**Project kick-off: wheel drive for a robotic lawn mower**

A mower builder needs a wheel gear motor: an electric motor with its own driver and a 150:1 reducer in one unit. The wheel sits straight on the output, with no other bearing in the mower. Each mower has two drives and steers by their difference in speed. We will make 20,000 drives a year.

**Output**
- 15 N m at 22 rpm, both ways, and 22.5 N m briefly on a blocked wheel.
- 8 N m without end, and 15 N m on climbs of up to five minutes, in air at 35 °C.
- 300 N across the wheel seat, anywhere along it, and 110 N along the axis either way.
- 1,500 hours of life, 150 of them at 15 N m.

**Given interfaces**
- Wheel hub: 17 mm hexagon socket held by an M10 screw. The seat ends 46 mm ahead of the mounting face.
- Bracket: made for a 42 mm frame, with a 25 mm centring bore and four M4 screws on a 34 mm circle.
- Mower's header: six ways at 3.96 mm, for 24 V, ground, speed, direction, brake and a speed signal back.

**Limits**
- 82 W from the 24 V battery at rated torque, and never over 6 A.
- 155 mm behind the mounting face, in a round bay of 55 mm. The cable has its own space.
- 0.9 kg.
- IP53: wet grass, dust and clippings.
- 55 dB(A) at 1 m, since it mows near houses.

**Cost and shop**

The aim is 55 euros a drive, tooling included. We make small gearheads. Money for new gear-cutting tools is tight, and final assembly is one bench with hand presses.

# The design

**What the wheel asks of the drive**

1. **Power.** 15 N m at 22 rpm is 35 W. I allow the gears an efficiency of 0.70, so the motor gives 15 / (150 × 0.70) = 0.143 N m at 3,300 rpm, about 50 W. A blocked wheel asks for 0.214 N m.
2. **Side load.** The worst place for the 300 N is the tip of the wheel seat, 46 mm ahead of the mounting face.

**Getting 150:1 into a 42 mm frame**

3. **Planetary gears on one axis.**
   - A self-locking worm would hold a parked mower, but at an efficiency of 0.4 it needs 35 / 0.4 = 88 W, over the 82 W limit.
   - With spur gears, a 30 mm output gear takes 22.5 / 0.015 = 1,500 N in one mesh. Three planets on a 9 mm radius take 22.5 / (3 × 0.009 × 2) = 417 N a mesh.
4. **Three stages.** Two equal stages need about 12:1 each, and a 46-tooth ring would then want a four-tooth sun. Suns of 8, 11 and 14 teeth give 6.75 × 5.18 × 4.29 = 149.9. Sun plus ring divides by three in each stage, so the planets space evenly.
5. **One ring gear, used three times.** All stages share 46 teeth of module 0.6 and a toothed length of 13.5 mm, so one broach serves 60,000 rings a year. This follows from the cost aim. A moulded housing with teeth would be cheaper, but the last stage would put 417 / (8.8 × 0.6 × 0.5) = 158 MPa on them, too much for warm plastic. The rings are heat-treated 42CrMo4.

**Steel where it is slow, plastic where it is loud**

6. **Last planets:** case-hardened 16MnCr5, hobbed, on PTFE-lined bushes. The pin load of 833 N gives 833 / (4 × 8) = 26 MPa in a bush.
7. **Fast planets:** moulded, for noise and cost, and running straight on hardened pins. The first stage is acetal. The second bears 76 / (10.3 × 0.6 × 0.32) = 38 MPa at 15 N m, so it is PA6-GF30.
8. **Carriers.** The first two are sintered and float, centred by their meshes, which saves bearings. The last is turned from 42CrMo4 and broached for the output shaft's spline.

**Carrying the mower on a 10 mm shaft**

9. **Bearings.** A sealed 6900 ball bearing sits at the mounting face, with an HK1010 needle bearing 16.4 mm behind it, centre to centre. From the tip, the ball bearing takes 300 × (47 + 16.4) / 16.4 = 1,160 N, against a static rating of 1,270 N.
10. **Shaft.** At the ball bearing, 300 N × 47 mm bends the 10 mm journal to 144 MPa and 22.5 N m twists it to 115 MPa: 246 MPa together. An 8 mm shaft would see 480 MPa.
11. **Axial load.** A pull passes from the shaft's splined head through a shim to a plain PTFE thrust bearing: 110 N on 88 mm² is 1.3 MPa. A push passes from the hexagon through a shim to the ball bearing.
12. **Hexagon.** It is a separate piece of drawn C45 bar, pressed on, so the shaft can enter from behind with its larger head. The grip is 0.04 mm. If tolerances leave only 0.014 mm, it still holds about 27 N m at a friction of 0.08. A 3 mm spring pin secures it.

**Housing**

13. **Flanges** are turned from aluminium 6061. In steel the output flange's 30 cm³ and the motor flange's 7 cm³ would add about 190 g and take the drive past 0.9 kg. Both output bearing seats open forward, so they are turned in one chucking.
14. **Clamping.** Four M3 × 60 screws pull the stack together. Two 3 mm dowels can take the whole torque: 22.5 / (2 × 0.0175) = 643 N each, 91 MPa in shear. On a 17.5 mm radius the screw holes leave 1.35 mm of steel behind the ring's teeth.

**Motor and driver**

15. **Brushless motor.** At 3,300 rpm, 1,500 hours is about 300 million turns, and brushes would be a wearing part. The stator and rotor are bought frameless. At 0.042 N m an ampere the motor takes 3.4 A at rated torque and 5.1 A at peak, where the driver limits it.
16. **Can and shields.** The shields are die-cast A380, pressed into a steel can whose rims are rolled into their grooves. No screw has to pass the winding.
17. **Driver board** across the motor's end. Its Hall latches face a magnet on the rotor. Two flats in line on the shaft key the rotor core and this magnet, so nobody sets the timing. The board and its cap take length that the 155 mm allows. A pad leads the driver's heat into the rear shield.
18. **Cable.** Six 1.3 mm leads plug in through a window in the moulded cap, and a slit grommet closes it. The harness therefore arrives finished, with both plugs on.

**Bought parts**

Bearings, bushes, pins, shims, wave washer, dowels, screws, standoffs, stator, rotor, sensor magnet, driver chip with its heat sink and pad, board connectors, O-rings, label and the harness parts.

**Assembly at one bench**

1. Press the bearings and dowels into the output flange, and bond in the thrust bearing.
2. Press the shaft and pins into the last carrier, add the head shim, and press this group in from behind. Fit the front shim, hexagon and pin.
3. Stack ring, planets and washer, then the next carrier with its sun, and so on for three stages.
4. Build the motor: stator and front shield into the can, then the rotor with its pinion, wave washer and rear shield. Roll the rims.
5. Fit the sensor magnet, board, standoffs and cap, then the motor flange from the gear side.
6. Turn the pinion into mesh, tighten the housing screws and stick on the label.
7. Plug in the harness and push in the grommet.

For service, the harness unplugs and three screws free the cap. The rolled motor is replaced whole.

**Check against the brief**

- Ratio 150:1: met, 149.9.
- 15 N m at 22 rpm, 22.5 N m peak: not shown. At an efficiency of 0.70 nothing is in hand, so it has to be measured. At peak the second stage's teeth bear 38 × 1.5 = 57 MPa, to be checked against hot PA6-GF30.
- 8 N m without end: to be tested. I estimate 15 W of loss and 0.28 W shed a kelvin, so about 54 K of rise. Each watt in the brake's coil adds 1 / 0.28 = 3.6 K.
- Five-minute climbs: not met after long mowing, otherwise to be tested. From cold there is room. Straight after long mowing at 8 N m, at 35 + 54 = 89 °C, the 100 °C thermistor may stop the drive. It must give way to one that trips higher: how high has to be worked out from the winding's heat at the end of such a climb, with the brake's coil on, and the magnets may need a dearer grade to bear it.
- 300 N: met at the tip by the ball bearing, with only 9 % in hand. The shaft's fatigue has still to be worked out: its 144 MPa of bending reverses each turn, beside press fits.
- 110 N both ways: met. The PTFE may bear about 140 MPa, and the ball bearing a quarter of its static rating, 318 N.
- Life: to be tested, with climbs as hot as the new thermistor allows. The second stage's plastic teeth set it, at an estimated 200 hours at 15 N m.
- 82 W: to be tested with the brake. Without it the drive takes at most 3.4 A × 24 V = 82 W, if the gears reach 0.70.
- 6 A: met, the driver limits the current to 5.1 A, which leaves 0.9 A for the brake's coil.
- Length: met without the brake, 137 mm to the cap screws' heads.
- 55 mm bay: met. The cap is 43 mm across and the grommet reaches 24 mm from the axis.
- Mass: to be weighed with the brake. Without it I estimate about 0.84 kg.
- Hub, bracket and header: met, with a 17 mm hexagon and M10, a 25 mm boss and four M4 on 34 mm, and six ways at 3.96 mm.
- Speed signal: met, from the rotor. The output has no sensor, so gear play goes unseen.
- IP53: to be tested. The housing seams have spigots but no seals. They need a sealant, which I have yet to specify.
- 55 dB(A): to be tested.
- Hand presses: the hexagon's full grip needs about 16 kN, to be checked against the bench's presses, and the can's rims need a rolling tool.
- 55 euros: not costed. That is due before release, gear-cutting tools included. The shared ring, moulded planets and sintered carriers serve it.

Trade-offs I accept, save the first and the last:
- There is no brake. Shorted windings slow the wheel, but only friction holds it, and the gears do not lock. On a slope the mower could roll into someone, so the rotor shaft must get a spring-applied brake of at least 15 / 150 = 0.1 N m that closes whenever the drive stops, trips or loses power. Whether it fits the 18 mm and 60 g still free, and what its coil adds to the 82 W and to the motor's heat, has to be worked out.
- The screw counterbores leave a 0.45 mm skin at the output flange's outside.
- The pinion's 0.022 mm grip stretches the rotor shaft's 1 mm wall to about 1,000 MPa, past the 900 MPa or so at which 42CrMo4 yields. The grip must come down: 0.01 mm would more than halve the stress and still hold about 1.2 N m, against 0.214 N m at peak. Retaining compound backs it up.

I have yet to put the brake, the new thermistor, the pinion's lighter grip and the seams' sealant into the model below. All four hold up its release.

design.py (build123d, millimetres) builds the pieces and their assembly, and ends with product, the parts list, where each made piece names the folder of its shop programs. Its other words: bodies: what moves as one, the first standing still; joins: how the copies of a body hold; joints: a tree, each at 0 in the pose drawn; flexible: thin and springy; couples: gears, screws, belts and cables; cables: drawn only; order: each copy with the way it comes from, and how far; show: about six seconds of the product at work; stands: false if it is held, hung or bolted down; mounted: what a wall, door or bench holds; set: formed after fitting; part_of: the larger machine; in_place: wound, tied or threaded where it sits; carries: the load of its use; yearly: how many are made in a year; spec: the ratings, loads, sizes and flows of such a product; drives: what moves each axis. Part 1 of 2:

FILE: design.py
"""Wheel drive of a robotic lawn mower: a 42 mm three-stage planetary reducer, 150:1, on a 24 V brushless motor with its own driver."""
import math
from typing import NamedTuple

from build123d import *


# Round pieces are built along their own z. Names that end in _AT are stations on the main axis, from the mounting face toward the motor.
AXIS_HEIGHT = 21.5
BODY_D = 42
EDGE = 0.2  # broken edges
LEAD_IN = 0.3  # chamfers that guide one piece into another
SLIP = 0.03  # play of a spigot, taken off the spigot
PRESS = 0.03  # grip of a press fit
REAM_STOCK = 0.2  # a reamed hole is drilled so much smaller
BEARING_GRIP = 0.01  # grip on a bearing's ring
FLIP = Rot(180, 0, 0)

# Wheel hexagon: takes a 17 mm wheel hub and its M10 screw
HEX_AF, HEX_CORNER_D, HEX_TIP_D = 17, 18.6, 15
HEX_TIP_AT, HEX_END_AT = -46, -4.5
HEX_TURN = -110  # where the cross hole points; it enters at a corner
WHEEL_THREAD, WHEEL_THREAD_PITCH = 10, 1.5
WHEEL_THREAD_L = 16
HEX_NOSE_D, HEX_SEAT_D, HEX_GRIP = 13.5, 9.9, 0.04  # pressed on the shaft's stub, it carries the peak torque before the cross pin is loaded
CROSS_HOLE_D, CROSS_HOLE_AT = 5, -21
CROSS_HOLE_DEPTH, CROSS_PIN_D, CROSS_PIN_L, CROSS_PIN_LEAD = 2.3, 3, 16, 0.5  # under its mouth the hole narrows to an ISO 8752 pin

# Output flange: mounts by a 25 mm boss and 4 x M4 on a 34 mm circle
FLANGE_L, BOSS_D, BOSS_H, BOSS_ROOT_R = 30.5, 25, 2, 0.4
MOUNT_R, MOUNT_THREAD, MOUNT_SINK_D, MOUNT_TURN = 17, 4, 4.8, 45
MOUNT_DEPTH, MOUNT_DRILL_D, MOUNT_DRILL_DEPTH = 10, 3.3, 13
COUNTERBORE_R, COUNTERBORE_D = 16.75, 7.6
SCREW_R = 17.5  # screws and dowels; outward of the counterbores' middles, which leaves 1.35 of steel behind the rings' teeth
COUNTERBORE_DEPTH, SCREW_THREAD, SCREW_HOLE_D, SCREW_L = 18, 3, 3.2, 60
DOWEL_D, DOWEL_L, DOWEL_HOLE_D, DOWEL_DEPTH, DOWEL_TURN = 3, 50, 3.1, 5, 22.5
DOWEL_SEAT_D, DOWEL_ROOM = 2.98, 0.6  # the dowels are pressed into the flange and slip through the rest
SPIGOT_D, SPIGOT_H, RECESS_DEPTH = 40, 1.5, 1.4
LABEL_AT, LABEL_L, LABEL_ARC, LABEL_TURN, LABEL_T, LABEL_CORNER_R = 5, 12, 59, -80, 0.1, 0.8

# Output bearings and shaft. Pushed in, the hexagon bears on the ball bearing; pulled out, the shaft's splined head bears on the thrust bearing.
BALL_D, BALL_W, BALL_LIP_D = 22, 6, 20.2
BALL_BORE, BALL_INNER_D, BALL_SEAL_T = 10, 13.8, 0.8  # 6900-2RS, with C3 play since both rings are pressed
NEEDLE_BORE, NEEDLE_D, NEEDLE_W, NEEDLE_GRIP, NEEDLE_LIP = 10, 14, 10, 0.04, 1  # HK 1010, in a seat for light alloy
THRUST_D, THRUST_HOLE_D, THRUST_T, THRUST_SINK = 24, 12, 1.5, 1  # ISO 6525, PTFE on steel, the size for a 10 mm shaft
SHIM_D, SHIM_T, HEAD_SHIM_T = 16, 0.3, 0.5  # DIN 988; the front one is chosen to leave the shaft 0.1 of end play at most
SHAFT_TIP_AT, SHAFT_TIP_D, SHAFT_LEAD = -27, 9.4, 1.2
SPLINE_MODULE, SPLINE_TEETH, SPLINE_SHIFT, SPLINE_D = 0.4, 28, 0.1, 11.6  # its roots lie above the journal, so the shaft needs no neck
BALL_AT = -BOSS_H
SHIM_AT = BALL_AT - SHIM_T

# Gearing, greased for life: 30/7 x 57/11 x 27/4 = 149.9
RING_L = 13.5
MODULE, PRESSURE_ANGLE, RING_TEETH, RING_TIP_D = 0.6, 20, 46, 26.7
ROOT_ROUNDING, PLASTIC_ROUNDING = 0.3, 0.55  # in modules; the moulded planets' roots are fully rounded
STEEL_BACKLASH, PLASTIC_BACKLASH = 0.02, 0.06  # taken off each gear's teeth
PLANETS, CARRIER_D, END_PLAY = 3, 26, 0.1
PIN_OVER, PIN_HOLE_UNDER = {"m6": 0.008, "h6": 0}, {"m6": 0.01, "h6": 0.03}  # by the stock pin's class; a wrapped bush takes an h6 pin
BUSH_D, BUSH_L, BUSH_PLAY, PLASTIC_PLAY = 5.5, 8, 0.03, 0.1  # steel planets run on ISO 3547 bushes, plastic ones straight on their pins
PLANET_HUB_D, PLANET_RIM_D, PLANET_WEB = 4.6, 7.2, 1.5  # the first stage's planets are cored from both faces
WASHER_D, WASHER_HOLE_D, WASHER_T = 26.4, 12.8, 0.3
PINION_SHANK_D, PINION_SHANK_L, PINION_GRIP, PINION_GAP = 3, 5.5, 0.022, 0.7  # the gap keeps it off the floating carrier
RING_AT = FLANGE_L + SPIGOT_H


class Stage(NamedTuple):
    sun: int
    sun_shift: float
    sun_d: float
    stub_d: float  # the sun's teeth are turned down to this where they enter the carrier behind
    planet: int
    planet_shift: float
    pin_r: float
    pin_d: float  # as thin as the load allows: the planets' friction grows with it
    pin_l: float
    face: float  # how far the pins stand out of their carrier
    carrier_t: float
    at: float  # station of the carrier's rear face; wherever they float, the planets stay within their own ring
    pin_fit: str = "m6"

    @property
    def ratio(self):
        return 1 + RING_TEETH / self.sun

    @property
    def pin_hole_d(self):
        return self.pin_d - PIN_HOLE_UNDER[self.pin_fit]

    @property
    def planet_d(self):
        return MODULE * (self.planet + 2 + 2 * self.planet_shift)

    @property
    def planet_w(self):
        return self.face - 2 * END_PLAY

    @property
    def sun_turn(self):
        """A planet with an even number of teeth has one in the ring and one in the sun."""
        return 0 if self.planet % 2 else 180 / self.sun


STAGE_3 = Stage(14, 0, 9.6, 8.9, 16, 0, 9, 4, 16, 9, 7, 32.5, "h6")
STAGE_2 = Stage(11, 0.38, 8.2, 7.5, 17, 0.08, 8.65, 3.5, 16, 10.5, 5.5, 47.5)
STAGE_1 = Stage(8, 0.45, 6.3, 0, 19, -0.23, 8.23, 2.5, 12, 7.5, 6, 64.5)
STAGES = (STAGE_1, STAGE_2, STAGE_3)
RATIO = math.prod(stage.ratio for stage in STAGES)

# Motor flange: the motor's face has a 22 mm pilot and 4 x M3 on a 29 mm circle
MOTOR_FLANGE_AT = RING_AT + len(STAGES) * RING_L
MOTOR_AT = 79
PILOT_D, PILOT_H, PINION_HOLE_D = 22, 2, 11
MOTOR_SCREW_R, MOTOR_SCREW_TURN, MOTOR_SCREW_L, MOTOR_SCREW_SINK, MOTOR_SCREW_SINK_D = 14.5, 45, 8, 3.5, 6
MOTOR_FLANGE_L = MOTOR_AT - MOTOR_FLANGE_AT

# Motor housing: both shields are pressed into the can, and its rims are rolled into their grooves
CAN_D = 40
CAN_END_AT, CAN_FRONT_BORE, CAN_GRIP, ROLL_L, ROLL_DEPTH = 117, 37.4, 0.05, 1.5, 0.4
SHIELD_RIM, SHIELD_T, SHIELD_WALL, SHIELD_HOLE_D, REAR_HOLE_D, HUB_D, CORE_DRAFT = 1.5, 5.5, 3, 13, 11, 20.5, 3
PEG_R, PEG_TURN, PEG_D, PEG_L, PEG_HOLE_D, PEG_HOLE_DEPTH = 15.8, 170, 2.4, 8.5, 3, 4.7  # the stator's peg clocks the front shield before its spigot grips
POST_R, POST_TURN, POST_D, POST_H, POST_THREAD, POST_PITCH = 15.5, 90, 5.6, 3, 2.5, 0.45
MOTOR_BEARING_D, MOTOR_BEARING_W, MOTOR_BEARING_INNER_D, REAR_BEARING_AT = 16, 5, 8.5, 112  # 625-2Z C3
BOND_GAP = 0.02  # play of a seat that is bonded with retaining compound
WAVE_GAP, WAVE_FREE, WAVE_T, WAVES = 1, 1.5, 0.2, 3  # about 15 N on the bearings
CAN_AT = MOTOR_AT + SHIELD_RIM
SHIELD_END_AT = CAN_END_AT + SHIELD_WALL

# Motor: nine slots in star, six poles; 26 turns of 0.55 mm wire a tooth give 0.042 N m an ampere and 0.7 ohm between two phases
MOTOR_RPM = 3300  # at its rated 50 W
STATOR_D, STATOR_BORE, STACK_AT, STACK_L = 38, 22, 88.5, 21
SLOTS, TOOTH_W, SHOE_T, SLOT_MOUTH, YOKE_R = 9, 3.4, 0.9, 1.8, 16.7
INSULATOR_T, COIL_T, COIL_FROM_R, COIL_TO_R, LINER_T, STAR_RING_D, STAR_RING_T = 1.2, 1.8, 12.2, 16, 0.3, 34, 1
THERMISTOR_D, THERMISTOR_L = 2, 7  # a PTC to DIN 44081, wedged between two coils
POLES, CORE_D, CORE_BORE, MAGNET_T, MAGNET_ARC, COVER_T, COVER_END = 6, 16.6, 7, 2, 50, 0.25, 1
MOTOR_BEARING_BORE, ROTOR_JOURNAL_D, ROTOR_COLLAR_D = 5, 5.008, 8  # m5 journals; with its outer ring a sliding fit, a C3 bearing keeps 0.007 of play
SENSOR_MAGNET_D, SENSOR_MAGNET_BORE, SENSOR_MAGNET_T, SENSOR_MAGNET_AT = 10, 4, 2.5, 118.8
FLAT_DEPTH, FLAT_PLAY = 0.4, 0.02  # two flats in line key the core and the sensor magnet, each with a north pole over its flat
ROTOR_TIP_AT = MOTOR_FLANGE_AT + END_PLAY
WINDING_H = INSULATOR_T + COIL_T + 2 * END_PLAY
STAR_RING_AT = STACK_AT + STACK_L + WINDING_H
SLOT_PITCH = 360 / SLOTS
TOOTH_TURN = PEG_TURN + SLOT_PITCH / 2

# Driver board, under the cap
BOARD_D, BOARD_T, BOARD_HOLE_D, STANDOFF_L = 38, 1.6, 2.7, 9  # the standoffs clear the bulk capacitors
HALL_R = 4
HALL_TURNS = [TOOTH_TURN + k * SLOT_PITCH for k in (4, 2, 0)]  # A, B, C: each on a tooth's middle, so the timing is neutral both ways
DRIVER_X, DRIVER_Y, DRIVER_W, DRIVER_L, DRIVER_H = 1.5, 7, 7, 5, 1
SINK_W, SINK_H, SINK_BASE, SINK_FINS, SINK_FIN_T = 9, 4, 1.2, 5, 0.8
HEAT_PAD_Y, HEAT_PAD_W, HEAT_PAD_L, HEAT_PAD_T, HEAT_PAD_GAP = 8, 7, 5, 1.2, 1  # under all the driver's vias, it leads their heat into the rear shield
TERMINAL_X, TERMINAL_Y, TERMINAL_PITCH, TERMINAL_D, TERMINAL_L = 12.4, 5.4, 3.2, 1, 13.5  # the stator's five pins, which the board plugs onto
GUIDE_D, GUIDE_L, GUIDE_HOLE_D = 2, 8.3, 2.2  # the pins' sleeves clock the rear shield before its spigot grips
JACK_D, JACK_L, JACK_HOLE_D, JACK_COLLAR_D, JACK_COLLAR_T = 1.95, 4, 2, 2.5, 0.6  # the board's socket for each pin
SOCKET_Y, SOCKET_W, SOCKET_L, SOCKET_H, SOCKET_PITCH = -12.2, 16, 7.6, 2, 2  # Pico-Lock 2.0, six ways
BOARD_AT = SHIELD_END_AT + POST_H
PHASE_HOLES = [(TERMINAL_X, TERMINAL_Y + k * TERMINAL_PITCH) for k in (-1, 0, 1)]
THERMISTOR_HOLES = [(-TERMINAL_X, TERMINAL_Y + k * TERMINAL_PITCH) for k in (1, 0)]
TERMINALS = PHASE_HOLES + THERMISTOR_HOLES

# Cap and grommet: the finished harness plugs in through a window in the cap's top, and the slit grommet closes it
CAP_D, CAP_AT = 43, 111
CAP_WALL, CAP_BORE, CAP_DRAFT, CAP_EDGE_R, CAP_HOLE_D = 1.6, 40.4, 0.6, 2.4, 2.7
CAP_SCREW_L, SCREW_SEAL_CORD, SCREW_GROOVE_D, SCREW_GROOVE_H = 5, 0.7, 4.3, 0.55  # an O-ring lies under each head
O_RING_CORD, O_GROOVE_D, O_GROOVE_W, O_GROOVE_Z = 1, 38.7, 1.3, 0.8  # seals the cap on the rear shield's rim
GROMMET_TOP, GROMMET_EDGE_R = 24, 1.5
WINDOW_L, WINDOW_W, GROMMET_LIP, GROMMET_LIP_T = 16, 5, 1, 0.8
GROMMET_SLIT, GROMMET_SQUEEZE = 0.4, 0.3  # the window squeezes each side so far, which shuts the slit and grips the leads
CAP_FLOOR_AT = BOARD_AT + BOARD_T + STANDOFF_L
WINDOW_AT = BOARD_AT + BOARD_T + SOCKET_H / 2

# Cable: six leads in a sleeve, and a six-way crimp housing for a 3.96 mm pin header
WAYS, LEAD_D = 6, 1.3
SLEEVE_D, SLEEVE_WALL = 11.5, 0.5
SLEEVE_WAY = [(16.5, 90, 46.5), (19.5, 74, 47), (19.5, 59, 48), (10, 53, 48.5), (0, 61, 48.5), (-7, 73, 47.5), (-12, 88, 45)]
CABLE_TIE_W, CABLE_TIE_T, CABLE_TIE_HEAD = 2.5, 0.8, 4
CABLE_TIE_SEATS = [(0.03, 25), (0.97, -10)]  # how far along the sleeve, and the lean of the head
PLUG_PITCH, PLUG_L, PLUG_W, PLUG_WINDOW, PLUG_RIB, PLUG_HOOK = 3.96, 24, 7, 2.2, 1.5, 0.7
PLUG_DEPTH = 10
PLUG_PLACE, PLUG_LEAN, PLUG_TILT = (24.4, 35, 14.75), 26, 13


def contour(way, *rows):
    """Points (diameter, z) along turned steps (d, from, to, first chamfer, last chamfer); way is -1 outside and 1 in a bore."""
    points = []
    for d, z0, z1, first, last in ((*row, 0, 0)[:5] for row in rows):
        points += [(d + 2 * way * first, z0), (d, z0 + first)] if first else [(d, z0)]
        points += [(d, z1 - last), (d + 2 * way * last, z1)] if last else [(d, z1)]
    return points


def outside(*rows):
    return contour(-1, *rows)


def bore(*rows):
    return contour(1, *rows)


def section(skin, hollow=None):
    """Half of a turned piece, between its outer contour and its bore."""
    hollow = hollow or [(0, skin[0][1]), (0, skin[-1][1])]
    with BuildSketch(Plane.XZ) as half:
        with BuildLine():
            Polyline([(d / 2, z) for d, z in skin + hollow[::-1]], close=True)
        make_face()
    return half.sketch


def annulus(d, hole_d, z=0):
    with BuildSketch(Plane.XY.offset(z)) as ring:
        Circle(d / 2)
        Circle(hole_d / 2, mode=Mode.SUBTRACT)
    return ring.sketch


def polar(r, degrees):
    return r * math.cos(math.radians(degrees)), r * math.sin(math.radians(degrees))


def flank(teeth, shift, root_d, tip_d, backlash, module=MODULE):
    """Points (radius, degrees from the tooth's middle) up an involute flank."""
    alpha = math.radians(PRESSURE_ANGLE)
    base = module * teeth / 2 * math.cos(alpha)
    half = (math.pi / 2 + 2 * shift * math.tan(alpha) - backlash / module) / teeth + math.tan(alpha) - alpha
    low, high = (math.sqrt(max((d / 2 / base) ** 2 - 1, 0)) for d in (root_d, tip_d))
    rolls = [low + (high - low) * k / 4 for k in (0, 1.5, 2.5, 3.3, 4)]
    return [(base * math.hypot(1, t), math.degrees(half - t + math.atan(t))) for t in rolls]


def toothed(teeth, shift, tip_d, backlash, root_d=None, module=MODULE, z=0, turn=0, root_rounding=ROOT_ROUNDING):
    """A gear's outline, with one tooth at the angle turn. Below the base circle the flanks run straight to the rounded root."""
    root, rounding = (root_d or module * (teeth - 2.5 + 2 * shift)) / 2, root_rounding * module
    side, pitch = flank(teeth, shift, 2 * (root + rounding), tip_d, backlash, module), 360 / teeth
    foot, top, spread = side[0], side[-1], math.degrees(rounding / root)
    with BuildLine() as tooth:
        for way in (-1, 1):
            Spline([polar(r, way * a) for r, a in side])
            if foot[0] > root + rounding + 1e-6:
                Line(polar(root + rounding, way * foot[1]), polar(foot[0], way * foot[1]))
            ThreePointArc([polar(root + rounding * (1 - math.sin(t)), way * (foot[1] + spread * (1 - math.cos(t)))) for t in (0, math.pi / 4, math.pi / 2)])
        ThreePointArc([polar(top[0], a) for a in (-top[1], 0, top[1])])
        ThreePointArc([polar(root, a) for a in (foot[1] + spread, pitch / 2, pitch - foot[1] - spread)])
    with BuildSketch(Plane.XY.offset(z)) as gear:
        add(Face(Wire([edge.rotate(Axis.Z, turn + k * pitch) for k in range(teeth) for edge in tooth.edges()])))
    return gear.sketch


# ---------------------------------------------------------------- output

TAP_DRILL_D, THREAD_END_AT, REAMED_AT = WHEEL_THREAD - WHEEL_THREAD_PITCH, HEX_TIP_AT + WHEEL_THREAD_L, SHAFT_TIP_AT + 0.5
HEX_SKIN = outside((HEX_CORNER_D, HEX_TIP_AT, HEX_END_AT, (HEX_CORNER_D - HEX_TIP_D) / 2, 0.6), (HEX_NOSE_D, HEX_END_AT, SHIM_AT, 0, EDGE))
HEX_BORE = bore(
    (WHEEL_THREAD, HEX_TIP_AT, THREAD_END_AT, 0.5),
    (TAP_DRILL_D, THREAD_END_AT, SHAFT_TIP_AT),  # the shaft's tip stops on this step, with the cross holes in line
    (HEX_SEAT_D - REAM_STOCK, SHAFT_TIP_AT, REAMED_AT),
    (HEX_SEAT_D, REAMED_AT, SHIM_AT, 0, LEAD_IN))


def cross_plane(r, way=1):
    """Where the cross hole enters, r from the axis."""
    return Plane((way * r, 0, CROSS_HOLE_AT), z_dir=(way, 0, 0))


def make_hexagon():
    with BuildPart() as hexagon:
        with BuildSketch(Plane.XY.offset(HEX_TIP_AT)):
            RegularPolygon(HEX_AF / 2, 6, major_radius=False)
        extrude(amount=SHIM_AT - HEX_TIP_AT)
        revolve(section(HEX_SKIN, HEX_BORE), Axis.Z, mode=Mode.INTERSECT)
        with Locations(cross_plane(HEX_CORNER_D / 2)):
            CounterBoreHole(CROSS_PIN_D / 2, CROSS_HOLE_D / 2, CROSS_HOLE_DEPTH)
    return hexagon.part


SHOULDER_AT = BALL_AT + BALL_W
SPLINE_AT = STAGE_3.at - STAGE_3.carrier_t
STUB_D, CROSS_SINK_D = HEX_SEAT_D + HEX_GRIP, CROSS_PIN_D + 1
SHAFT_SKIN = [(SHAFT_TIP_D, SHAFT_TIP_AT)] + outside(
    (STUB_D, SHAFT_TIP_AT + SHAFT_LEAD, SHIM_AT),
    (BALL_BORE + BEARING_GRIP, SHIM_AT, SHOULDER_AT),
    (NEEDLE_BORE, SHOULDER_AT, SPLINE_AT),
    (SPLINE_D, SPLINE_AT, STAGE_3.at, 0, LEAD_IN))


def make_output_shaft():
    with BuildPart() as shaft:
        revolve(section(SHAFT_SKIN), Axis.Z)
        with BuildSketch(Plane.XY.offset(SPLINE_AT)):
            Circle(SPLINE_D)
            add(toothed(SPLINE_TEETH, SPLINE_SHIFT, SPLINE_D + END_PLAY, STEEL_BACKLASH, module=SPLINE_MODULE), mode=Mode.SUBTRACT)
        extrude(amount=STAGE_3.carrier_t, mode=Mode.SUBTRACT)
        with Locations([cross_plane(STUB_D / 2, way) for way in (1, -1)]):
            CounterSinkHole(CROSS_PIN_D / 2, CROSS_SINK_D / 2, counter_sink_angle=90)
    return shaft.part


THRUST_AT = SPLINE_AT - HEAD_SHIM_T - END_PLAY - THRUST_T
NEEDLE_AT = THRUST_AT - NEEDLE_LIP - NEEDLE_W
FLANGE_SKIN = outside((BOSS_D, -BOSS_H, 0, LEAD_IN), (BODY_D, 0, FLANGE_L, EDGE, EDGE), (SPIGOT_D - SLIP, FLANGE_L, RING_AT, 0, LEAD_IN))
FLANGE_BORE = bore(
    (BALL_D - BEARING_GRIP, BALL_AT, SHOULDER_AT, LEAD_IN),
    (BALL_LIP_D - 1, SHOULDER_AT, SHOULDER_AT + 1),
    (NEEDLE_D + 2, SHOULDER_AT + 1, NEEDLE_AT - 0.5),
    (NEEDLE_D - NEEDLE_GRIP, NEEDLE_AT - 0.5, NEEDLE_AT + NEEDLE_W, 0.5),
    (NEEDLE_D - 2, NEEDLE_AT + NEEDLE_W, THRUST_AT),
    (THRUST_D + END_PLAY, THRUST_AT, THRUST_AT + THRUST_SINK, 0, LEAD_IN),
    (CARRIER_D + 1, THRUST_AT + THRUST_SINK, RING_AT))


def make_output_flange():
    with BuildPart() as flange:
        revolve(section(FLANGE_SKIN, FLANGE_BORE), Axis.Z)
        fillet(flange.edges().filter_by_position(Axis.Z, 0, 0).sort_by(SortBy.RADIUS)[0], BOSS_ROOT_R)
        with Locations(Plane.XY.rotated((180, 0, 0))):
            with PolarLocations(COUNTERBORE_R, 4):
                Hole(COUNTERBORE_D / 2, COUNTERBORE_DEPTH)
            with PolarLocations(SCREW_R, 4):
                Hole(SCREW_HOLE_D / 2)
            with PolarLocations(MOUNT_R, 4, MOUNT_TURN):
                CounterSinkHole(MOUNT_THREAD / 2, MOUNT_SINK_D / 2, MOUNT_DEPTH, 90)
                Hole(MOUNT_DRILL_D / 2, MOUNT_DRILL_DEPTH)
        with Locations((0, 0, RING_AT)):
            with PolarLocations(SCREW_R, 2, DOWEL_TURN):
                CounterBoreHole((DOWEL_D - REAM_STOCK) / 2, DOWEL_SEAT_D / 2, DOWEL_DEPTH, DOWEL_DEPTH + DOWEL_ROOM)
    return flange.part


def make_label():
    with BuildPart() as label:
        revolve(section(outside((BODY_D + 2 * LABEL_T, 0, LABEL_L)), bore((BODY_D, 0, LABEL_L))), Axis.Z, LABEL_ARC)
        fillet(label.edges().sort_by(SortBy.LENGTH)[:4], LABEL_CORNER_R)
    return label.part


# ---------------------------------------------------------------- gear stages

RING_SKIN = outside((BODY_D, -RECESS_DEPTH, RING_L - SPIGOT_H, EDGE, EDGE), (SPIGOT_D - SLIP, RING_L - SPIGOT_H, RING_L, 0, LEAD_IN))
RECESS = bore((SPIGOT_D, -RECESS_DEPTH, 0, LEAD_IN))
RING_BORE = RECESS + bore((RING_TIP_D, 0, RING_L))
RING_ROOT_D = MODULE * (RING_TEETH + 2.5)


def ring_gaps():
    """The broach's outline, rounded at the roots of the ring's teeth."""
    with BuildSketch() as gaps:
        add(toothed(RING_TEETH, 0, RING_ROOT_D, -STEEL_BACKLASH, RING_TIP_D - MODULE))
        fillet([corner for corner in gaps.vertices() if math.hypot(corner.X, corner.Y) > RING_ROOT_D / 2 - 0.01], ROOT_ROUNDING * MODULE)
    return gaps.sketch


def make_ring_gear():
    with BuildPart() as ring:
        revolve(section(RING_SKIN, RING_BORE), Axis.Z)
        extrude(ring_gaps(), RING_L, mode=Mode.SUBTRACT)
        with BuildSketch():
            with PolarLocations(SCREW_R, 4):
                Circle(SCREW_HOLE_D / 2)
            with PolarLocations(SCREW_R, 2, DOWEL_TURN):
                Circle(DOWEL_HOLE_D / 2)
        extrude(amount=RING_L, mode=Mode.SUBTRACT)
    return ring.part


def carrier(stage, spline):
    """A disc with a splined middle and a hole for each planet's pin."""
    with BuildPart() as disc:
        with BuildSketch():
            Circle(CARRIER_D / 2)
        extrude(amount=stage.carrier_t)
        with Locations((0, 0, stage.carrier_t)):
            with PolarLocations(stage.pin_r, PLANETS):
                CounterSinkHole(stage.pin_hole_d / 2, stage.pin_d / 2 + LEAD_IN, counter_sink_angle=90)
        extrude(spline, stage.carrier_t, mode=Mode.SUBTRACT)
    return disc.part


def sun_socket(stage):
    """The hole that grips the stub teeth of this stage's sun by their tips, and fits their flanks without play."""
    return toothed(stage.sun, stage.sun_shift, stage.stub_d - PRESS, STEEL_BACKLASH, MODULE * (stage.sun - 2 + 2 * stage.sun_shift), turn=stage.sun_turn)


def shaft_socket():
    return toothed(SPLINE_TEETH, SPLINE_SHIFT, SPLINE_D - PRESS, STEEL_BACKLASH, SPLINE_MODULE * (SPLINE_TEETH - 2 + 2 * SPLINE_SHIFT), SPLINE_MODULE, turn=HEX_TURN)


def make_carrier_1():
    return carrier(STAGE_1, sun_socket(STAGE_2))


def make_carrier_2():
    return carrier(STAGE_2, sun_socket(STAGE_3))


def make_carrier_3():
    return carrier(STAGE_3, shaft_socket())


def sun_skin(stage, behind):
    face = behind.at - behind.carrier_t - stage.at - 2 * END_PLAY
    return outside((stage.sun_d, -face, 0, EDGE), (stage.stub_d, 0, behind.carrier_t, 0, LEAD_IN))


SUN_3_SKIN, SUN_2_SKIN = sun_skin(STAGE_3, STAGE_2), sun_skin(STAGE_2, STAGE_1)
PINION_FACE = ROTOR_TIP_AT - STAGE_1.at - PINION_GAP
PINION_SKIN = outside((STAGE_1.sun_d, -PINION_FACE, 0, EDGE), (PINION_SHANK_D + PINION_GRIP, 0, PINION_SHANK_L, 0, LEAD_IN))


def sun(stage, skin):
    with BuildPart() as gear:
        extrude(toothed(stage.sun, stage.sun_shift, stage.sun_d + END_PLAY, STEEL_BACKLASH, z=skin[0][1]), skin[-1][1] - skin[0][1])
        revolve(section(skin), Axis.Z, mode=Mode.INTERSECT)
    return gear.part


def make_pinion():
    return sun(STAGE_1, PINION_SKIN)


def make_sun_2():
    return sun(STAGE_2, SUN_2_SKIN)


def make_sun_3():
    return sun(STAGE_3, SUN_3_SKIN)


def planet(stage, hole_d, backlash, root_rounding, rear_chamfer=0):
    with BuildPart() as gear:
        extrude(toothed(stage.planet, stage.planet_shift, stage.planet_d, backlash, root_rounding=root_rounding), stage.planet_w)
        revolve(section(bore((hole_d, 0, stage.planet_w, LEAD_IN, rear_chamfer))), Axis.Z, mode=Mode.SUBTRACT)
    return gear.part


def make_planet_1():
    depth = (STAGE_1.planet_w - PLANET_WEB) / 2
    lean = 2 * depth * math.tan(math.radians(CORE_DRAFT))
    with BuildPart() as groove:
        revolve(section([(PLANET_RIM_D, 0), (PLANET_RIM_D - lean, depth)], [(PLANET_HUB_D, 0), (PLANET_HUB_D + lean, depth)]), Axis.Z)
        fillet(groove.edges().group_by(Axis.Z)[-1], 0.4)
    with BuildPart() as gear:
        add(planet(STAGE_1, STAGE_1.pin_d + PLASTIC_PLAY, PLASTIC_BACKLASH, PLASTIC_ROUNDING))
        add([groove.part, Pos(0, 0, STAGE_1.planet_w) * FLIP * groove.part], mode=Mode.SUBTRACT)
    return gear.part


def make_planet_2():
    return planet(STAGE_2, STAGE_2.pin_d + PLASTIC_PLAY, PLASTIC_BACKLASH, PLASTIC_ROUNDING)


def make_planet_3():
    return planet(STAGE_3, BUSH_D, STEEL_BACKLASH, ROOT_ROUNDING, LEAD_IN)


def make_thrust_washer():
    with BuildPart() as washer:
        extrude(annulus(WASHER_D, WASHER_HOLE_D), WASHER_T)
    return washer.part


MOTOR_FLANGE_SKIN = outside((BODY_D, -RECESS_DEPTH, MOTOR_FLANGE_L, EDGE, 0.5))
PILOT_FLOOR = MOTOR_FLANGE_L - PILOT_H - EDGE
MOTOR_FLANGE_BORE = RECESS + bore((PINION_HOLE_D, 0, PILOT_FLOOR), (PILOT_D, PILOT_FLOOR, MOTOR_FLANGE_L, 0, LEAD_IN))


def make_motor_flange():
    with BuildPart() as flange:
        revolve(section(MOTOR_FLANGE_SKIN, MOTOR_FLANGE_BORE), Axis.Z)
        with BuildSketch():
            with PolarLocations(SCREW_R, 4):
                Circle(SCREW_THREAD / 2)
            with PolarLocations(SCREW_R, 2, DOWEL_TURN):
                Circle(DOWEL_HOLE_D / 2)
        extrude(amount=MOTOR_FLANGE_L, mode=Mode.SUBTRACT)
        with Locations(Plane.XY.rotated((180, 0, 0))):
            with PolarLocations(MOTOR_SCREW_R, 4, MOTOR_SCREW_TURN):
                CounterBoreHole(SCREW_HOLE_D / 2, MOTOR_SCREW_SINK_D / 2, MOTOR_SCREW_SINK)
    return flange.part


# ---------------------------------------------------------------- motor

CAN_L, CAN_REAR_BORE = CAN_END_AT - CAN_AT, STATOR_D - CAN_GRIP
CAN_SKIN = outside((CAN_D, 0, CAN_L))
CAN_BORE = bore((CAN_FRONT_BORE, 0, STACK_AT - CAN_AT, LEAD_IN), (CAN_REAR_BORE, STACK_AT - CAN_AT, CAN_L, 0, LEAD_IN))


def rolled(wall, front_d, rear_d):
    """A contour of the can after both rims are rolled in."""
    points = sorted([*wall, (front_d, ROLL_L), (rear_d, CAN_L - ROLL_L)], key=lambda point: point[1])
    return [(d - 2 * ROLL_DEPTH * max(0, 1 - min(z, CAN_L - z) / ROLL_L), z) for d, z in points]


def make_motor_can():
    with BuildPart() as can:
        revolve(section(rolled(CAN_SKIN, CAN_D, CAN_D), rolled(CAN_BORE, CAN_FRONT_BORE, CAN_REAR_BORE)), Axis.Z)
    return can.part


FRONT_SHIELD_SKIN = outside((PILOT_D - SLIP, -PILOT_H, 0, LEAD_IN), (CAN_D, 0, SHIELD_RIM), (CAN_FRONT_BORE + CAN_GRIP, SHIELD_RIM, SHIELD_T, 0, LEAD_IN))
FRONT_SHIELD_BORE = bore((SHIELD_HOLE_D, -PILOT_H, 0), (MOTOR_BEARING_D + BOND_GAP, 0, SHIELD_T, 0, LEAD_IN))
POCKET_R, POCKET_W = 13.6, 5.6
FRONT_POCKETS = [(-20, 20), (70, 110), (250, 290)]  # angles, between the screws


def front_pockets():
    """The cores that keep the casting's wall even, and the blind hole for the stator's peg."""
    with BuildPart() as pockets:
        with BuildSketch(Plane.XY.offset(SHIELD_T)):
            for first, last in FRONT_POCKETS:
                SlotArc(Edge.make_circle(POCKET_R, start_angle=first, end_angle=last), POCKET_W)
        extrude(amount=SHIELD_WALL - SHIELD_T, taper=CORE_DRAFT)
        fillet(pockets.edges().group_by(Axis.Z)[0], 0.8)
        with BuildSketch(Plane.XY.offset(SHIELD_T)):
            with Locations(polar(PEG_R, PEG_TURN)):
                Circle(PEG_HOLE_D / 2)
        extrude(amount=-PEG_HOLE_DEPTH, taper=CORE_DRAFT)
        fillet(pockets.edges().group_by(Axis.Z)[0], 0.5)
    return pockets.part


def make_front_shield():
    with BuildPart() as shield:
        revolve(section(FRONT_SHIELD_SKIN, FRONT_SHIELD_BORE), Axis.Z)
        add(front_pockets(), mode=Mode.SUBTRACT)
        extrude(annulus(CAP_D, CAN_FRONT_BORE - 2 * ROLL_DEPTH, SHIELD_RIM), ROLL_L, mode=Mode.SUBTRACT)
        with BuildSketch():
            with PolarLocations(MOTOR_SCREW_R, 4, MOTOR_SCREW_TURN):
                Circle(SCREW_THREAD / 2)
        extrude(amount=SHIELD_T, mode=Mode.SUBTRACT)
    return shield.part


HUB_H = CAN_END_AT - REAR_BEARING_AT
SKIRT_H, SKIRT_BORE = 4, 34.6
REAR_SHIELD_SKIN = outside((CAN_REAR_BORE + CAN_GRIP, -SKIRT_H, 0, LEAD_IN), (CAN_D, 0, SHIELD_WALL, 0, EDGE))
REAR_SHIELD_BORE = bore((MOTOR_BEARING_D + BEARING_GRIP, -HUB_H, WAVE_GAP, LEAD_IN), (REAR_HOLE_D, WAVE_GAP, SHIELD_WALL))


def rear_hollow():
    """The cast face toward the winding: the hub, the floor round it, and the inside of the skirt."""
    lean = 2 * math.tan(math.radians(CORE_DRAFT))
    return [(HUB_D - lean * HUB_H, -HUB_H), (HUB_D, -0.8), (HUB_D + 1.6, 0), (SKIRT_BORE - 1.6, 0), (SKIRT_BORE, -0.8), (SKIRT_BORE + lean * SKIRT_H, -SKIRT_H)]


def posts(hole_d):
    """Three that carry the board, and a low one under the driver."""
    with BuildPart() as bosses:
        with BuildSketch(Plane.XY.offset(SHIELD_WALL)):
            Circle(CAN_D / 2 - 0.5)
        extrude(amount=-EDGE)
        with BuildSketch(Plane.XY.offset(SHIELD_WALL)):
            with PolarLocations(POST_R, 3, POST_TURN):
                Circle(POST_D / 2)
        extrude(amount=POST_H, taper=CORE_DRAFT)
        with BuildSketch(Plane.XY.offset(SHIELD_WALL)):
            with Locations((DRIVER_X, HEAT_PAD_Y + 0.4)):
                RectangleRounded(HEAT_PAD_W + 0.4, HEAT_PAD_L + 0.6, 1.2)
        extrude(amount=POST_H - HEAT_PAD_GAP, taper=CORE_DRAFT)
        floor = bosses.faces().filter_by(Plane.XY).group_by(Axis.Z)[1][0]
        fillet([edge for wire in floor.inner_wires() for edge in wire.edges()], 0.5)
        Hole(hole_d / 2)
    return bosses.part


def make_rear_shield():
    with BuildPart() as shield:
        revolve(section(rear_hollow() + REAR_SHIELD_SKIN, REAR_SHIELD_BORE), Axis.Z)
        add(posts(REAR_HOLE_D))
        extrude(annulus(CAP_D, CAN_REAR_BORE - 2 * ROLL_DEPTH, -ROLL_L), ROLL_L, mode=Mode.SUBTRACT)
        extrude(annulus(CAP_D, O_GROOVE_D, O_GROOVE_Z), O_GROOVE_W, mode=Mode.SUBTRACT)
        with BuildSketch():
            with PolarLocations(POST_R, 3, POST_TURN):
                Circle(POST_THREAD / 2)
            with Locations(TERMINALS):
                Circle(GUIDE_HOLE_D / 2)
        extrude(amount=SHIELD_WALL + POST_H, both=True, mode=Mode.SUBTRACT)
    return shield.part


ROTOR_END_AT, CORE_SEAT_D = SENSOR_MAGNET_AT + SENSOR_MAGNET_T, CORE_BORE + 0.02
ROTOR_SHAFT_SKIN = outside(
    (ROTOR_JOURNAL_D, ROTOR_TIP_AT, MOTOR_AT + MOTOR_BEARING_W, LEAD_IN),
    (ROTOR_COLLAR_D, MOTOR_AT + MOTOR_BEARING_W, STACK_AT, EDGE),
    (CORE_SEAT_D, STACK_AT, REAR_BEARING_AT, 0, EDGE),
    (ROTOR_JOURNAL_D, REAR_BEARING_AT, SENSOR_MAGNET_AT, 0, EDGE),
    (SENSOR_MAGNET_BORE - SLIP, SENSOR_MAGNET_AT, ROTOR_END_AT, 0, LEAD_IN))
ROTOR_FLATS = [(CORE_BORE / 2 - FLAT_DEPTH, STACK_AT, REAR_BEARING_AT), (SENSOR_MAGNET_BORE / 2 - FLAT_DEPTH, SENSOR_MAGNET_AT, ROTOR_END_AT)]
PINION_SEAT_END = ROTOR_TIP_AT + PINION_SHANK_L + 0.5
PINION_SEAT = bore((PINION_SHANK_D, ROTOR_TIP_AT, PINION_SEAT_END, EDGE), (PINION_SHANK_D - REAM_STOCK, PINION_SEAT_END, PINION_SEAT_END + 0.6))


def make_rotor_shaft():
    with BuildPart() as shaft:
        revolve(section(ROTOR_SHAFT_SKIN), Axis.Z)
        revolve(section(PINION_SEAT), Axis.Z, mode=Mode.SUBTRACT)
        for height, first, last in ROTOR_FLATS:
            with Locations((height, 0, first)):
                Box(ROTOR_COLLAR_D, ROTOR_COLLAR_D, last - first, align=(Align.MIN, Align.CENTER, Align.MIN), mode=Mode.SUBTRACT)
    return shaft.part


def keyed_disc(d, hole_d):
    """A disc whose hole has a flat toward +x."""
    with BuildSketch() as disc:
        add(annulus(d, hole_d))
        with Locations((hole_d / 2 - FLAT_DEPTH + FLAT_PLAY, 0)):
            Rectangle(FLAT_DEPTH, hole_d, align=(Align.MIN, Align.CENTER))
    return disc.sketch


def make_rotor_core():
    with BuildPart() as core:
        with BuildSketch():
            add(keyed_disc(CORE_D, CORE_BORE))
            with PolarLocations(CORE_D / 2 - EDGE, POLES, 180 / POLES):
                Circle(0.7, mode=Mode.SUBTRACT)
        extrude(amount=STACK_L)
    return core.part


def make_rotor_magnet():
    with BuildPart() as magnet:
        revolve(section(outside((CORE_D + 2 * MAGNET_T, 0, STACK_L)), bore((CORE_D, 0, STACK_L))), Axis.Z, MAGNET_ARC)
    return magnet.part


def make_rotor_cover():
    inner_d, length = CORE_D + 2 * MAGNET_T, STACK_L / 2 - EDGE
    with BuildPart() as cover:
        revolve(section(outside((inner_d + 2 * COVER_T, -COVER_END, length, LEAD_IN)), bore((ROTOR_COLLAR_D + 1, -COVER_END, 0), (inner_d, 0, length))), Axis.Z)
        with BuildSketch():
            with PolarLocations(CORE_D / 2 + MAGNET_T / 2 + END_PLAY, POLES, 180 / POLES):
                Rectangle(MAGNET_T, 1.2)
        extrude(amount=length)  # ribs that keep the magnets apart
    return cover.part


def lamination(d):
    with BuildSketch() as sheet:
        add(annulus(d, 2 * YOKE_R))
        add(annulus(STATOR_BORE + 2 * SHOE_T, STATOR_BORE))
        with PolarLocations((STATOR_BORE / 2 + SHOE_T / 2 + YOKE_R + EDGE) / 2, SLOTS, TOOTH_TURN):
            Rectangle(YOKE_R + EDGE - STATOR_BORE / 2 - SHOE_T / 2, TOOTH_W)
        with PolarLocations(STATOR_BORE / 2, SLOTS, PEG_TURN):
            Rectangle(4 * SHOE_T, SLOT_MOUTH, mode=Mode.SUBTRACT)
    return sheet.sketch


def make_stator_stack():
    with BuildPart() as stack:
        extrude(lamination(STATOR_D), STACK_L)
    return stack.part


def make_insulator():
    with BuildPart() as insulator:
        extrude(lamination(STATOR_D - 2), INSULATOR_T)
        extrude(annulus(STATOR_D - 2, 2 * YOKE_R), WINDING_H)
    return insulator.part


def make_front_insulator():
    with BuildPart() as insulator:
        add(make_insulator())
        with BuildSketch():
            with Locations(polar(PEG_R, PEG_TURN)):
                Circle(PEG_D / 2)
        extrude(amount=PEG_L)
        chamfer(insulator.edges().sort_by(Axis.Z)[-1], LEAD_IN)
    return insulator.part


def make_coil():
    width, length = TOOTH_W + 2 * LINER_T, STACK_L + 2 * INSULATOR_T
    with BuildPart() as coil:
        with BuildSketch(Plane.YZ.offset(COIL_FROM_R)):
            RectangleRounded(width + 2 * COIL_T, length + 2 * COIL_T, COIL_T + EDGE)
            RectangleRounded(width, length, EDGE, mode=Mode.SUBTRACT)
        extrude(amount=COIL_TO_R - COIL_FROM_R)
    return coil.part


def make_star_ring():
    """Joins the nine coils in star, and carries the five pins through the rear shield in its sleeves."""
    with BuildPart() as ring:
        extrude(annulus(STAR_RING_D, STATOR_BORE + 1), STAR_RING_T)
        with BuildSketch(Plane.XY.offset(STAR_RING_T)):
            with Locations(TERMINALS):
                Circle(GUIDE_D / 2)
        extrude(amount=GUIDE_L)
        chamfer(ring.edges().group_by(Axis.Z)[-1], LEAD_IN)
        with Locations(TERMINALS):
            Hole(TERMINAL_D / 2)
    return ring.part


def make_sensor_magnet():
    with BuildPart() as magnet:
        extrude(keyed_disc(SENSOR_MAGNET_D, SENSOR_MAGNET_BORE), SENSOR_MAGNET_T)
    return magnet.part


def make_board():
    with BuildPart() as board:
        with BuildSketch():
            Circle(BOARD_D / 2)
            with PolarLocations(POST_R, 3, POST_TURN):
                Circle(BOARD_HOLE_D / 2, mode=Mode.SUBTRACT)
            with Locations(TERMINALS):
                Circle(JACK_HOLE_D / 2, mode=Mode.SUBTRACT)
        extrude(amount=BOARD_T)
    return board.part


def make_pin_socket():
    with BuildPart() as jack:
        revolve(section(outside((JACK_COLLAR_D, -JACK_COLLAR_T, 0), (JACK_D, 0, JACK_L, 0, EDGE)), bore((TERMINAL_D, -JACK_COLLAR_T, JACK_L, 0.5))), Axis.Z)
    return jack.part


def make_driver_chip():
    with BuildPart() as chip:
        with BuildSketch():
            with Locations((DRIVER_X, DRIVER_Y)):
                Rectangle(DRIVER_W, DRIVER_L)
        extrude(amount=DRIVER_H)
    return chip.part


def make_heat_sink():
    with BuildPart() as sink:
        with Locations((DRIVER_X, DRIVER_Y)):
            Box(SINK_W, SINK_W, SINK_BASE, align=(Align.CENTER, Align.CENTER, Align.MIN))
            with GridLocations((SINK_W - SINK_FIN_T) / (SINK_FINS - 1), 0, SINK_FINS, 1):
                Box(SINK_FIN_T, SINK_W, SINK_H, align=(Align.CENTER, Align.CENTER, Align.MIN))
    return sink.part


def make_heat_pad():
    with BuildPart() as pad:
        with BuildSketch():
            with Locations((DRIVER_X, HEAT_PAD_Y)):
                Rectangle(HEAT_PAD_W, HEAT_PAD_L)
        extrude(amount=HEAT_PAD_T)
    return pad.part


CAP_L = CAP_FLOOR_AT - CAP_AT


def window_outline(grown, plane):
    with BuildSketch(plane) as slot:
        SlotOverall(WINDOW_L + 2 * grown, WINDOW_W + 2 * grown)
    return slot.sketch


WINDOW_Z = WINDOW_AT - CAP_AT
WINDOW_PLANE = Plane.XZ.shift_origin((0, 0, WINDOW_Z))
WINDOW_INNER_R, WINDOW_OUTER_R = (d / 2 - WINDOW_Z * math.tan(math.radians(CAP_DRAFT)) for d in (CAP_BORE, CAP_D))


def make_cap():
    with BuildPart() as cap:
        with BuildSketch():
            Circle(CAP_D / 2)
        extrude(amount=CAP_L + CAP_WALL, taper=CAP_DRAFT)
        fillet(cap.edges().sort_by(Axis.Z)[-1], CAP_EDGE_R)
        with BuildSketch():
            Circle(CAP_BORE / 2)
        extrude(amount=CAP_L, taper=CAP_DRAFT, mode=Mode.SUBTRACT)
        fillet(cap.faces().filter_by(Plane.XY).sort_by(Axis.Z)[1].edges(), CAP_EDGE_R - CAP_WALL)
        Cone(CAP_BORE / 2 + LEAD_IN, CAP_BORE / 2 - LEAD_IN, 4 * LEAD_IN, align=(Align.CENTER, Align.CENTER, Align.MIN), mode=Mode.SUBTRACT)  # leads the O-ring in
        with BuildSketch(Plane.XY.offset(CAP_L)):
            with PolarLocations(POST_R, 3, POST_TURN):
                Circle(CAP_HOLE_D / 2)
        extrude(amount=CAP_WALL, mode=Mode.SUBTRACT)
        extrude(window_outline(0, WINDOW_PLANE), CAP_D, mode=Mode.SUBTRACT)
    return cap.part


def grommet_slit():
    """A hole for each lead, on a slit that is open at one end: the grommet opens like a clip."""
    with BuildSketch() as slit:
        with GridLocations(SOCKET_PITCH, 0, WAYS, 1):
            Circle(LEAD_D / 2)
        with Locations((-(WAYS - 1) / 2 * SOCKET_PITCH, 0)):
            Rectangle(WINDOW_L, GROMMET_SLIT, align=(Align.MIN, Align.CENTER))
    return slit.sketch


def make_grommet():
    """Its z points out through the window, from the cap's axis."""
    with BuildPart() as groove:
        with BuildSketch(Plane.XZ):
            add(annulus(2 * WINDOW_OUTER_R, 2 * WINDOW_INNER_R))
        extrude(amount=WINDOW_W, both=True)
        extrude(window_outline(GROMMET_SQUEEZE, Plane.XY), GROMMET_TOP, mode=Mode.SUBTRACT)
    with BuildPart() as grommet:
        extrude(window_outline(GROMMET_LIP, Plane.XY), GROMMET_TOP)
        fillet(grommet.edges().group_by(Axis.Z)[-1], GROMMET_EDGE_R)
        Cylinder(WINDOW_INNER_R - GROMMET_LIP_T, 2 * WINDOW_W, rotation=(90, 0, 0), mode=Mode.SUBTRACT)
        add(groove.part, mode=Mode.SUBTRACT)
        extrude(grommet_slit(), GROMMET_TOP, mode=Mode.SUBTRACT)
    return grommet.part


# ---------------------------------------------------------------- standard parts

def tube(d, hole_d, length, edge=0):
    with BuildPart() as ring:
        revolve(section(outside((d, 0, length, edge, edge)), bore((hole_d, 0, length))), Axis.Z)
    return ring.part


def make_ball_outer_ring():
    with BuildPart() as ring:
        revolve(section(outside((BALL_D, 0, BALL_W, LEAD_IN, LEAD_IN)), bore((BALL_LIP_D, 0, 1), (BALL_INNER_D, 1, BALL_W - 1), (BALL_LIP_D, BALL_W - 1, BALL_W))), Axis.Z)
    return ring.part


def motor_race():
    """The inner ring's outside, with the groove that the balls run in."""
    return outside((MOTOR_BEARING_INNER_D, 0, 1.5), (MOTOR_BEARING_INNER_D - 1, 1.5, MOTOR_BEARING_W - 1.5), (MOTOR_BEARING_INNER_D, MOTOR_BEARING_W - 1.5, MOTOR_BEARING_W))


def make_motor_outer_ring():
    with BuildPart() as ring:
        revolve(section(outside((MOTOR_BEARING_D, 0, MOTOR_BEARING_W, LEAD_IN, LEAD_IN)), motor_race()), Axis.Z)
    return ring.part


def make_motor_inner_ring():
    with BuildPart() as ring:
        revolve(section(motor_race(), bore((MOTOR_BEARING_BORE, 0, MOTOR_BEARING_W, EDGE, EDGE))), Axis.Z)
    return ring.part


def make_o_ring(hole_d, cord):
    with BuildPart() as ring:
        Torus((hole_d + cord) / 2, cord / 2)
    return ring.part


def make_dowel(d, length):
    with BuildPart() as pin:
        revolve(section(outside((d, 0, length, d / 10, d / 10))), Axis.Z)
    return pin.part

def make_cross_pin():
    with BuildPart() as pin:
        skin = [(CROSS_PIN_D - 2 * EDGE, 0), (CROSS_PIN_D, CROSS_PIN_LEAD), (CROSS_PIN_D, CROSS_PIN_L - CROSS_PIN_LEAD), (CROSS_PIN_D - 2 * EDGE, CROSS_PIN_L)]
        revolve(section(skin, bore((0.6 * CROSS_PIN_D, 0, CROSS_PIN_L))), Axis.Z)
        Box(0.4, CROSS_PIN_D, CROSS_PIN_L, align=(Align.CENTER, Align.MIN, Align.MIN), mode=Mode.SUBTRACT)
    return pin.part


def make_wave_washer():
    """Drawn at its free height; its gap presses it flatter."""
    middle, swing, steps = (WAVE_GAP - WAVE_T) / 2, (WAVE_FREE - WAVE_T) / 2, 8 * WAVES
    rims = [Edge.make_spline([Vector(*polar(d / 2, turn), middle + swing * math.cos(math.radians(WAVES * turn))) for turn in around(steps)], periodic=True)
            for d in (SHIELD_HOLE_D, MOTOR_BEARING_D - 0.3)]
    with BuildPart() as washer:
        extrude(Face.make_surface_from_curves(*rims), WAVE_T, dir=(0, 0, 1))
    return washer.part


def make_cap_screw(d, length):
    head_d, key = 5.5, 2.5  # ISO 4762 M3
    with BuildPart() as screw:
        revolve(section(outside((d, -length, 0, d / 8), (head_d, 0, d, 0, d / 12))), Axis.Z)
        with BuildSketch(Plane.XY.offset(d)):
            RegularPolygon(key / 2, 6, major_radius=False)
        extrude(amount=-0.55 * d, mode=Mode.SUBTRACT)
    return screw.part


def make_pan_screw():
    with BuildPart() as screw:
        revolve(section(outside((POST_THREAD, -CAP_SCREW_L, 0, LEAD_IN), (5, 0, 2.1))), Axis.Z)
        fillet(screw.edges().sort_by(Axis.Z)[-1], 1.1)
        extrude(annulus(SCREW_GROOVE_D, POST_THREAD), SCREW_GROOVE_H, mode=Mode.SUBTRACT)
        with BuildSketch(Plane.XY.offset(2.1)):
            Rectangle(2.6, 0.6)
            Rectangle(0.6, 2.6)
        extrude(amount=-1.2, mode=Mode.SUBTRACT)
    return screw.part


STUD_L, STANDOFF_TAP_L = 6, 4.5


def make_standoff():
    with BuildPart() as standoff:
        with BuildSketch():
            RegularPolygon(2, 6, major_radius=False)
        extrude(amount=STANDOFF_L)
        revolve(section(outside((POST_THREAD, -STUD_L, 0, LEAD_IN))), Axis.Z)
        with Locations((0, 0, STANDOFF_L)):
            Hole(POST_THREAD / 2, STANDOFF_TAP_L)
    return standoff.part


# ---------------------------------------------------------------- cable

HOUSING_W, HOUSING_L, HOUSING_H, SOCKET_FLOOR, LATCH_W, LATCH_L = 12.4, 5.5, 1.6, 0.2, 0.4, 1.6
HOUSING_Y = SOCKET_Y - SOCKET_L / 2 + 2  # its middle


def make_socket():
    with BuildPart() as socket:
        with Locations((0, SOCKET_Y)):
            Box(SOCKET_W, SOCKET_L, SOCKET_H, align=(Align.CENTER, Align.CENTER, Align.MIN))
        with Locations((0, HOUSING_Y, SOCKET_FLOOR)):
            Box(HOUSING_W, HOUSING_L, HOUSING_H, align=(Align.CENTER, Align.CENTER, Align.MIN), mode=Mode.SUBTRACT)
            Box(SOCKET_W, LATCH_L + END_PLAY, HOUSING_H, align=(Align.CENTER, Align.MIN, Align.MIN), mode=Mode.SUBTRACT)
    return socket.part


def make_lead_housing():
    """A barb on each side latches in the socket's windows."""
    with BuildPart() as housing:
        with BuildSketch(Plane.XY.offset(SOCKET_FLOOR)):
            with Locations((0, HOUSING_Y)):
                Rectangle(HOUSING_W, HOUSING_L)
                Trapezoid(HOUSING_W + 2 * LATCH_W, LATCH_L, math.degrees(math.atan2(LATCH_L, LATCH_W)), align=(Align.CENTER, Align.MIN))
        extrude(amount=HOUSING_H)
    return housing.part


def sleeve_path():
    return Edge.make_spline([Vector(point) for point in SLEEVE_WAY])


def make_sleeve():
    path = sleeve_path()
    with BuildPart() as sleeve:
        with BuildSketch(Plane(path @ 0, z_dir=path % 0)):
            Circle(SLEEVE_D / 2)
            Circle(SLEEVE_D / 2 - SLEEVE_WALL, mode=Mode.SUBTRACT)
        sweep(path=path)
    return sleeve.part


def make_cable_tie():
    with BuildPart() as tie:
        with BuildSketch():
            Circle(SLEEVE_D / 2 + CABLE_TIE_T)
        extrude(amount=CABLE_TIE_W / 2, both=True)
        with Locations((SLEEVE_D / 2 + END_PLAY, 0)):
            Box(CABLE_TIE_HEAD - 1, CABLE_TIE_HEAD, CABLE_TIE_HEAD, align=(Align.MIN, Align.CENTER, Align.CENTER))
        fillet(tie.faces().sort_by(Axis.X)[-1].edges(), 0.8)
        Hole(SLEEVE_D / 2)
    return tie.part


CONTACT_L = 7


def make_plug():
    """Its mouth is the XZ plane. A hooked rib at each end keys it on the mower's header."""
    with BuildPart() as plug:
        with BuildSketch(Plane.XZ):
            Rectangle(PLUG_W, PLUG_L)
            with Locations([(PLUG_W / 2 + PLUG_RIB / 2, way * (PLUG_L - PLUG_RIB) / 2) for way in (-1, 1)]):
                Rectangle(PLUG_RIB, PLUG_RIB)
            with Locations([(PLUG_W / 2 + PLUG_RIB - PLUG_HOOK / 2, way * (PLUG_L / 2 - PLUG_RIB)) for way in (-1, 1)]):
                Rectangle(PLUG_HOOK, 2 * PLUG_HOOK)
            with GridLocations(0, PLUG_PITCH, 1, WAYS):
                Rectangle(PLUG_WINDOW, PLUG_WINDOW, mode=Mode.SUBTRACT)
        extrude(amount=-PLUG_DEPTH)
        chamfer([edge for wire in plug.faces().sort_by(Axis.Y)[0].inner_wires() for edge in wire.edges()], LEAD_IN)
    return plug.part


def make_contact():
    with BuildPart() as contact:
        with BuildSketch(Plane.XZ):
            Rectangle(PLUG_WINDOW, PLUG_WINDOW)
        extrude(amount=CONTACT_L)
        with BuildSketch(Plane.XZ.offset(CONTACT_L)):
            Rectangle(1.2, 1.2)  # takes the header's 1.14 mm square pin
        extrude(amount=-5, mode=Mode.SUBTRACT)
    return contact.part


# ---------------------------------------------------------------- places

def at(station, turn=0, r=0, spin=0):
    """On the main axis, or r off it toward the angle turn."""
    return Location((0, 0, AXIS_HEIGHT), (-90, 0, 0)) * Rot(0, 0, turn) * Pos(r, 0, station) * Rot(0, 0, spin)


def around(count, first=0):
    return [first + k * 360 / count for k in range(count)]


def spot(station, x=0, y=0):
    return [x, station, AXIS_HEIGHT - y]


def planet_places(stage):
    return [at(stage.at + END_PLAY, turn, stage.pin_r, -turn * RING_TEETH / stage.planet) for turn in around(PLANETS)]


def pin_places(stage):
    return [at(stage.at + stage.face - stage.pin_l, turn, stage.pin_r) for turn in around(PLANETS)]


def terminal_places(station):
    return [at(station) * Pos(x, y) for x, y in TERMINALS]


def tie_place(share, turn):
    path = sleeve_path()
    return Plane(path @ share, x_dir=(0, 0, 1), z_dir=path % share).location * Rot(0, 0, turn)


THERMISTOR_R = (TOOTH_W / 2 + LINER_T + COIL_T + THERMISTOR_D / 2) / math.sin(math.radians(SLOT_PITCH / 2))
PLUG = Pos(PLUG_PLACE) * Rot(0, PLUG_LEAN, 0) * Rot(-PLUG_TILT, 0, 0)

if __name__ == "__main__":
    ring_gear, washer, seal = make_ring_gear(), make_thrust_washer(), tube(BALL_LIP_D, BALL_INNER_D, BALL_SEAL_T)
    planet_1, planet_2, planet_3 = make_planet_1(), make_planet_2(), make_planet_3()
    short_pin, middle_pin, long_pin = (make_dowel(stage.pin_d + PIN_OVER[stage.pin_fit], stage.pin_l) for stage in STAGES)
    bush, dowel = tube(BUSH_D + PRESS, STAGE_3.pin_d + BUSH_PLAY, BUSH_L, EDGE), make_dowel(DOWEL_D, DOWEL_L)
    housing_screw, motor_screw = make_cap_screw(SCREW_THREAD, SCREW_L), make_cap_screw(SCREW_THREAD, MOTOR_SCREW_L)
    standoff, pan_screw, screw_seal = make_standoff(), make_pan_screw(), make_o_ring(POST_THREAD + END_PLAY, SCREW_SEAL_CORD)
    terminal, pin_socket = make_dowel(TERMINAL_D, TERMINAL_L), make_pin_socket()
    motor_outer, motor_inner = make_motor_outer_ring(), make_motor_inner_ring()
    magnet, cover, coil = make_rotor_magnet(), make_rotor_cover(), make_coil()
    cable_tie, contact = make_cable_tie(), make_contact()
    assembly = Compound(children=[
        at(0) * make_output_flange(),  # Output flange-1
        at(LABEL_AT, LABEL_TURN) * make_label(),  # Label-1
        at(0, HEX_TURN) * make_hexagon(),  # Hexagon-1
        at(CROSS_HOLE_AT, HEX_TURN, HEX_CORNER_D / 2 - CROSS_HOLE_DEPTH) * Rot(0, -90, 0) * make_cross_pin(),  # Cross pin-1
        at(0, HEX_TURN) * make_output_shaft(),  # Output shaft-1
        at(BALL_AT) * make_ball_outer_ring(),  # Output bearing outer ring-1
        at(BALL_AT) * tube(BALL_INNER_D, BALL_BORE, BALL_W),  # Output bearing inner ring-1
        *[at(BALL_AT + z) * seal for z in (1 - BALL_SEAL_T, BALL_W - 1)],  # Output bearing seal
        at(NEEDLE_AT) * tube(NEEDLE_D, NEEDLE_BORE, NEEDLE_W, LEAD_IN),  # Needle bearing-1
        at(SHIM_AT) * tube(SHIM_D, BALL_BORE + END_PLAY, SHIM_T),  # Shim-1
        at(THRUST_AT) * tube(THRUST_D, THRUST_HOLE_D, THRUST_T),  # Thrust bearing-1
        at(SPLINE_AT - HEAD_SHIM_T) * tube(SHIM_D, NEEDLE_BORE + END_PLAY, HEAD_SHIM_T),  # Head shim-1
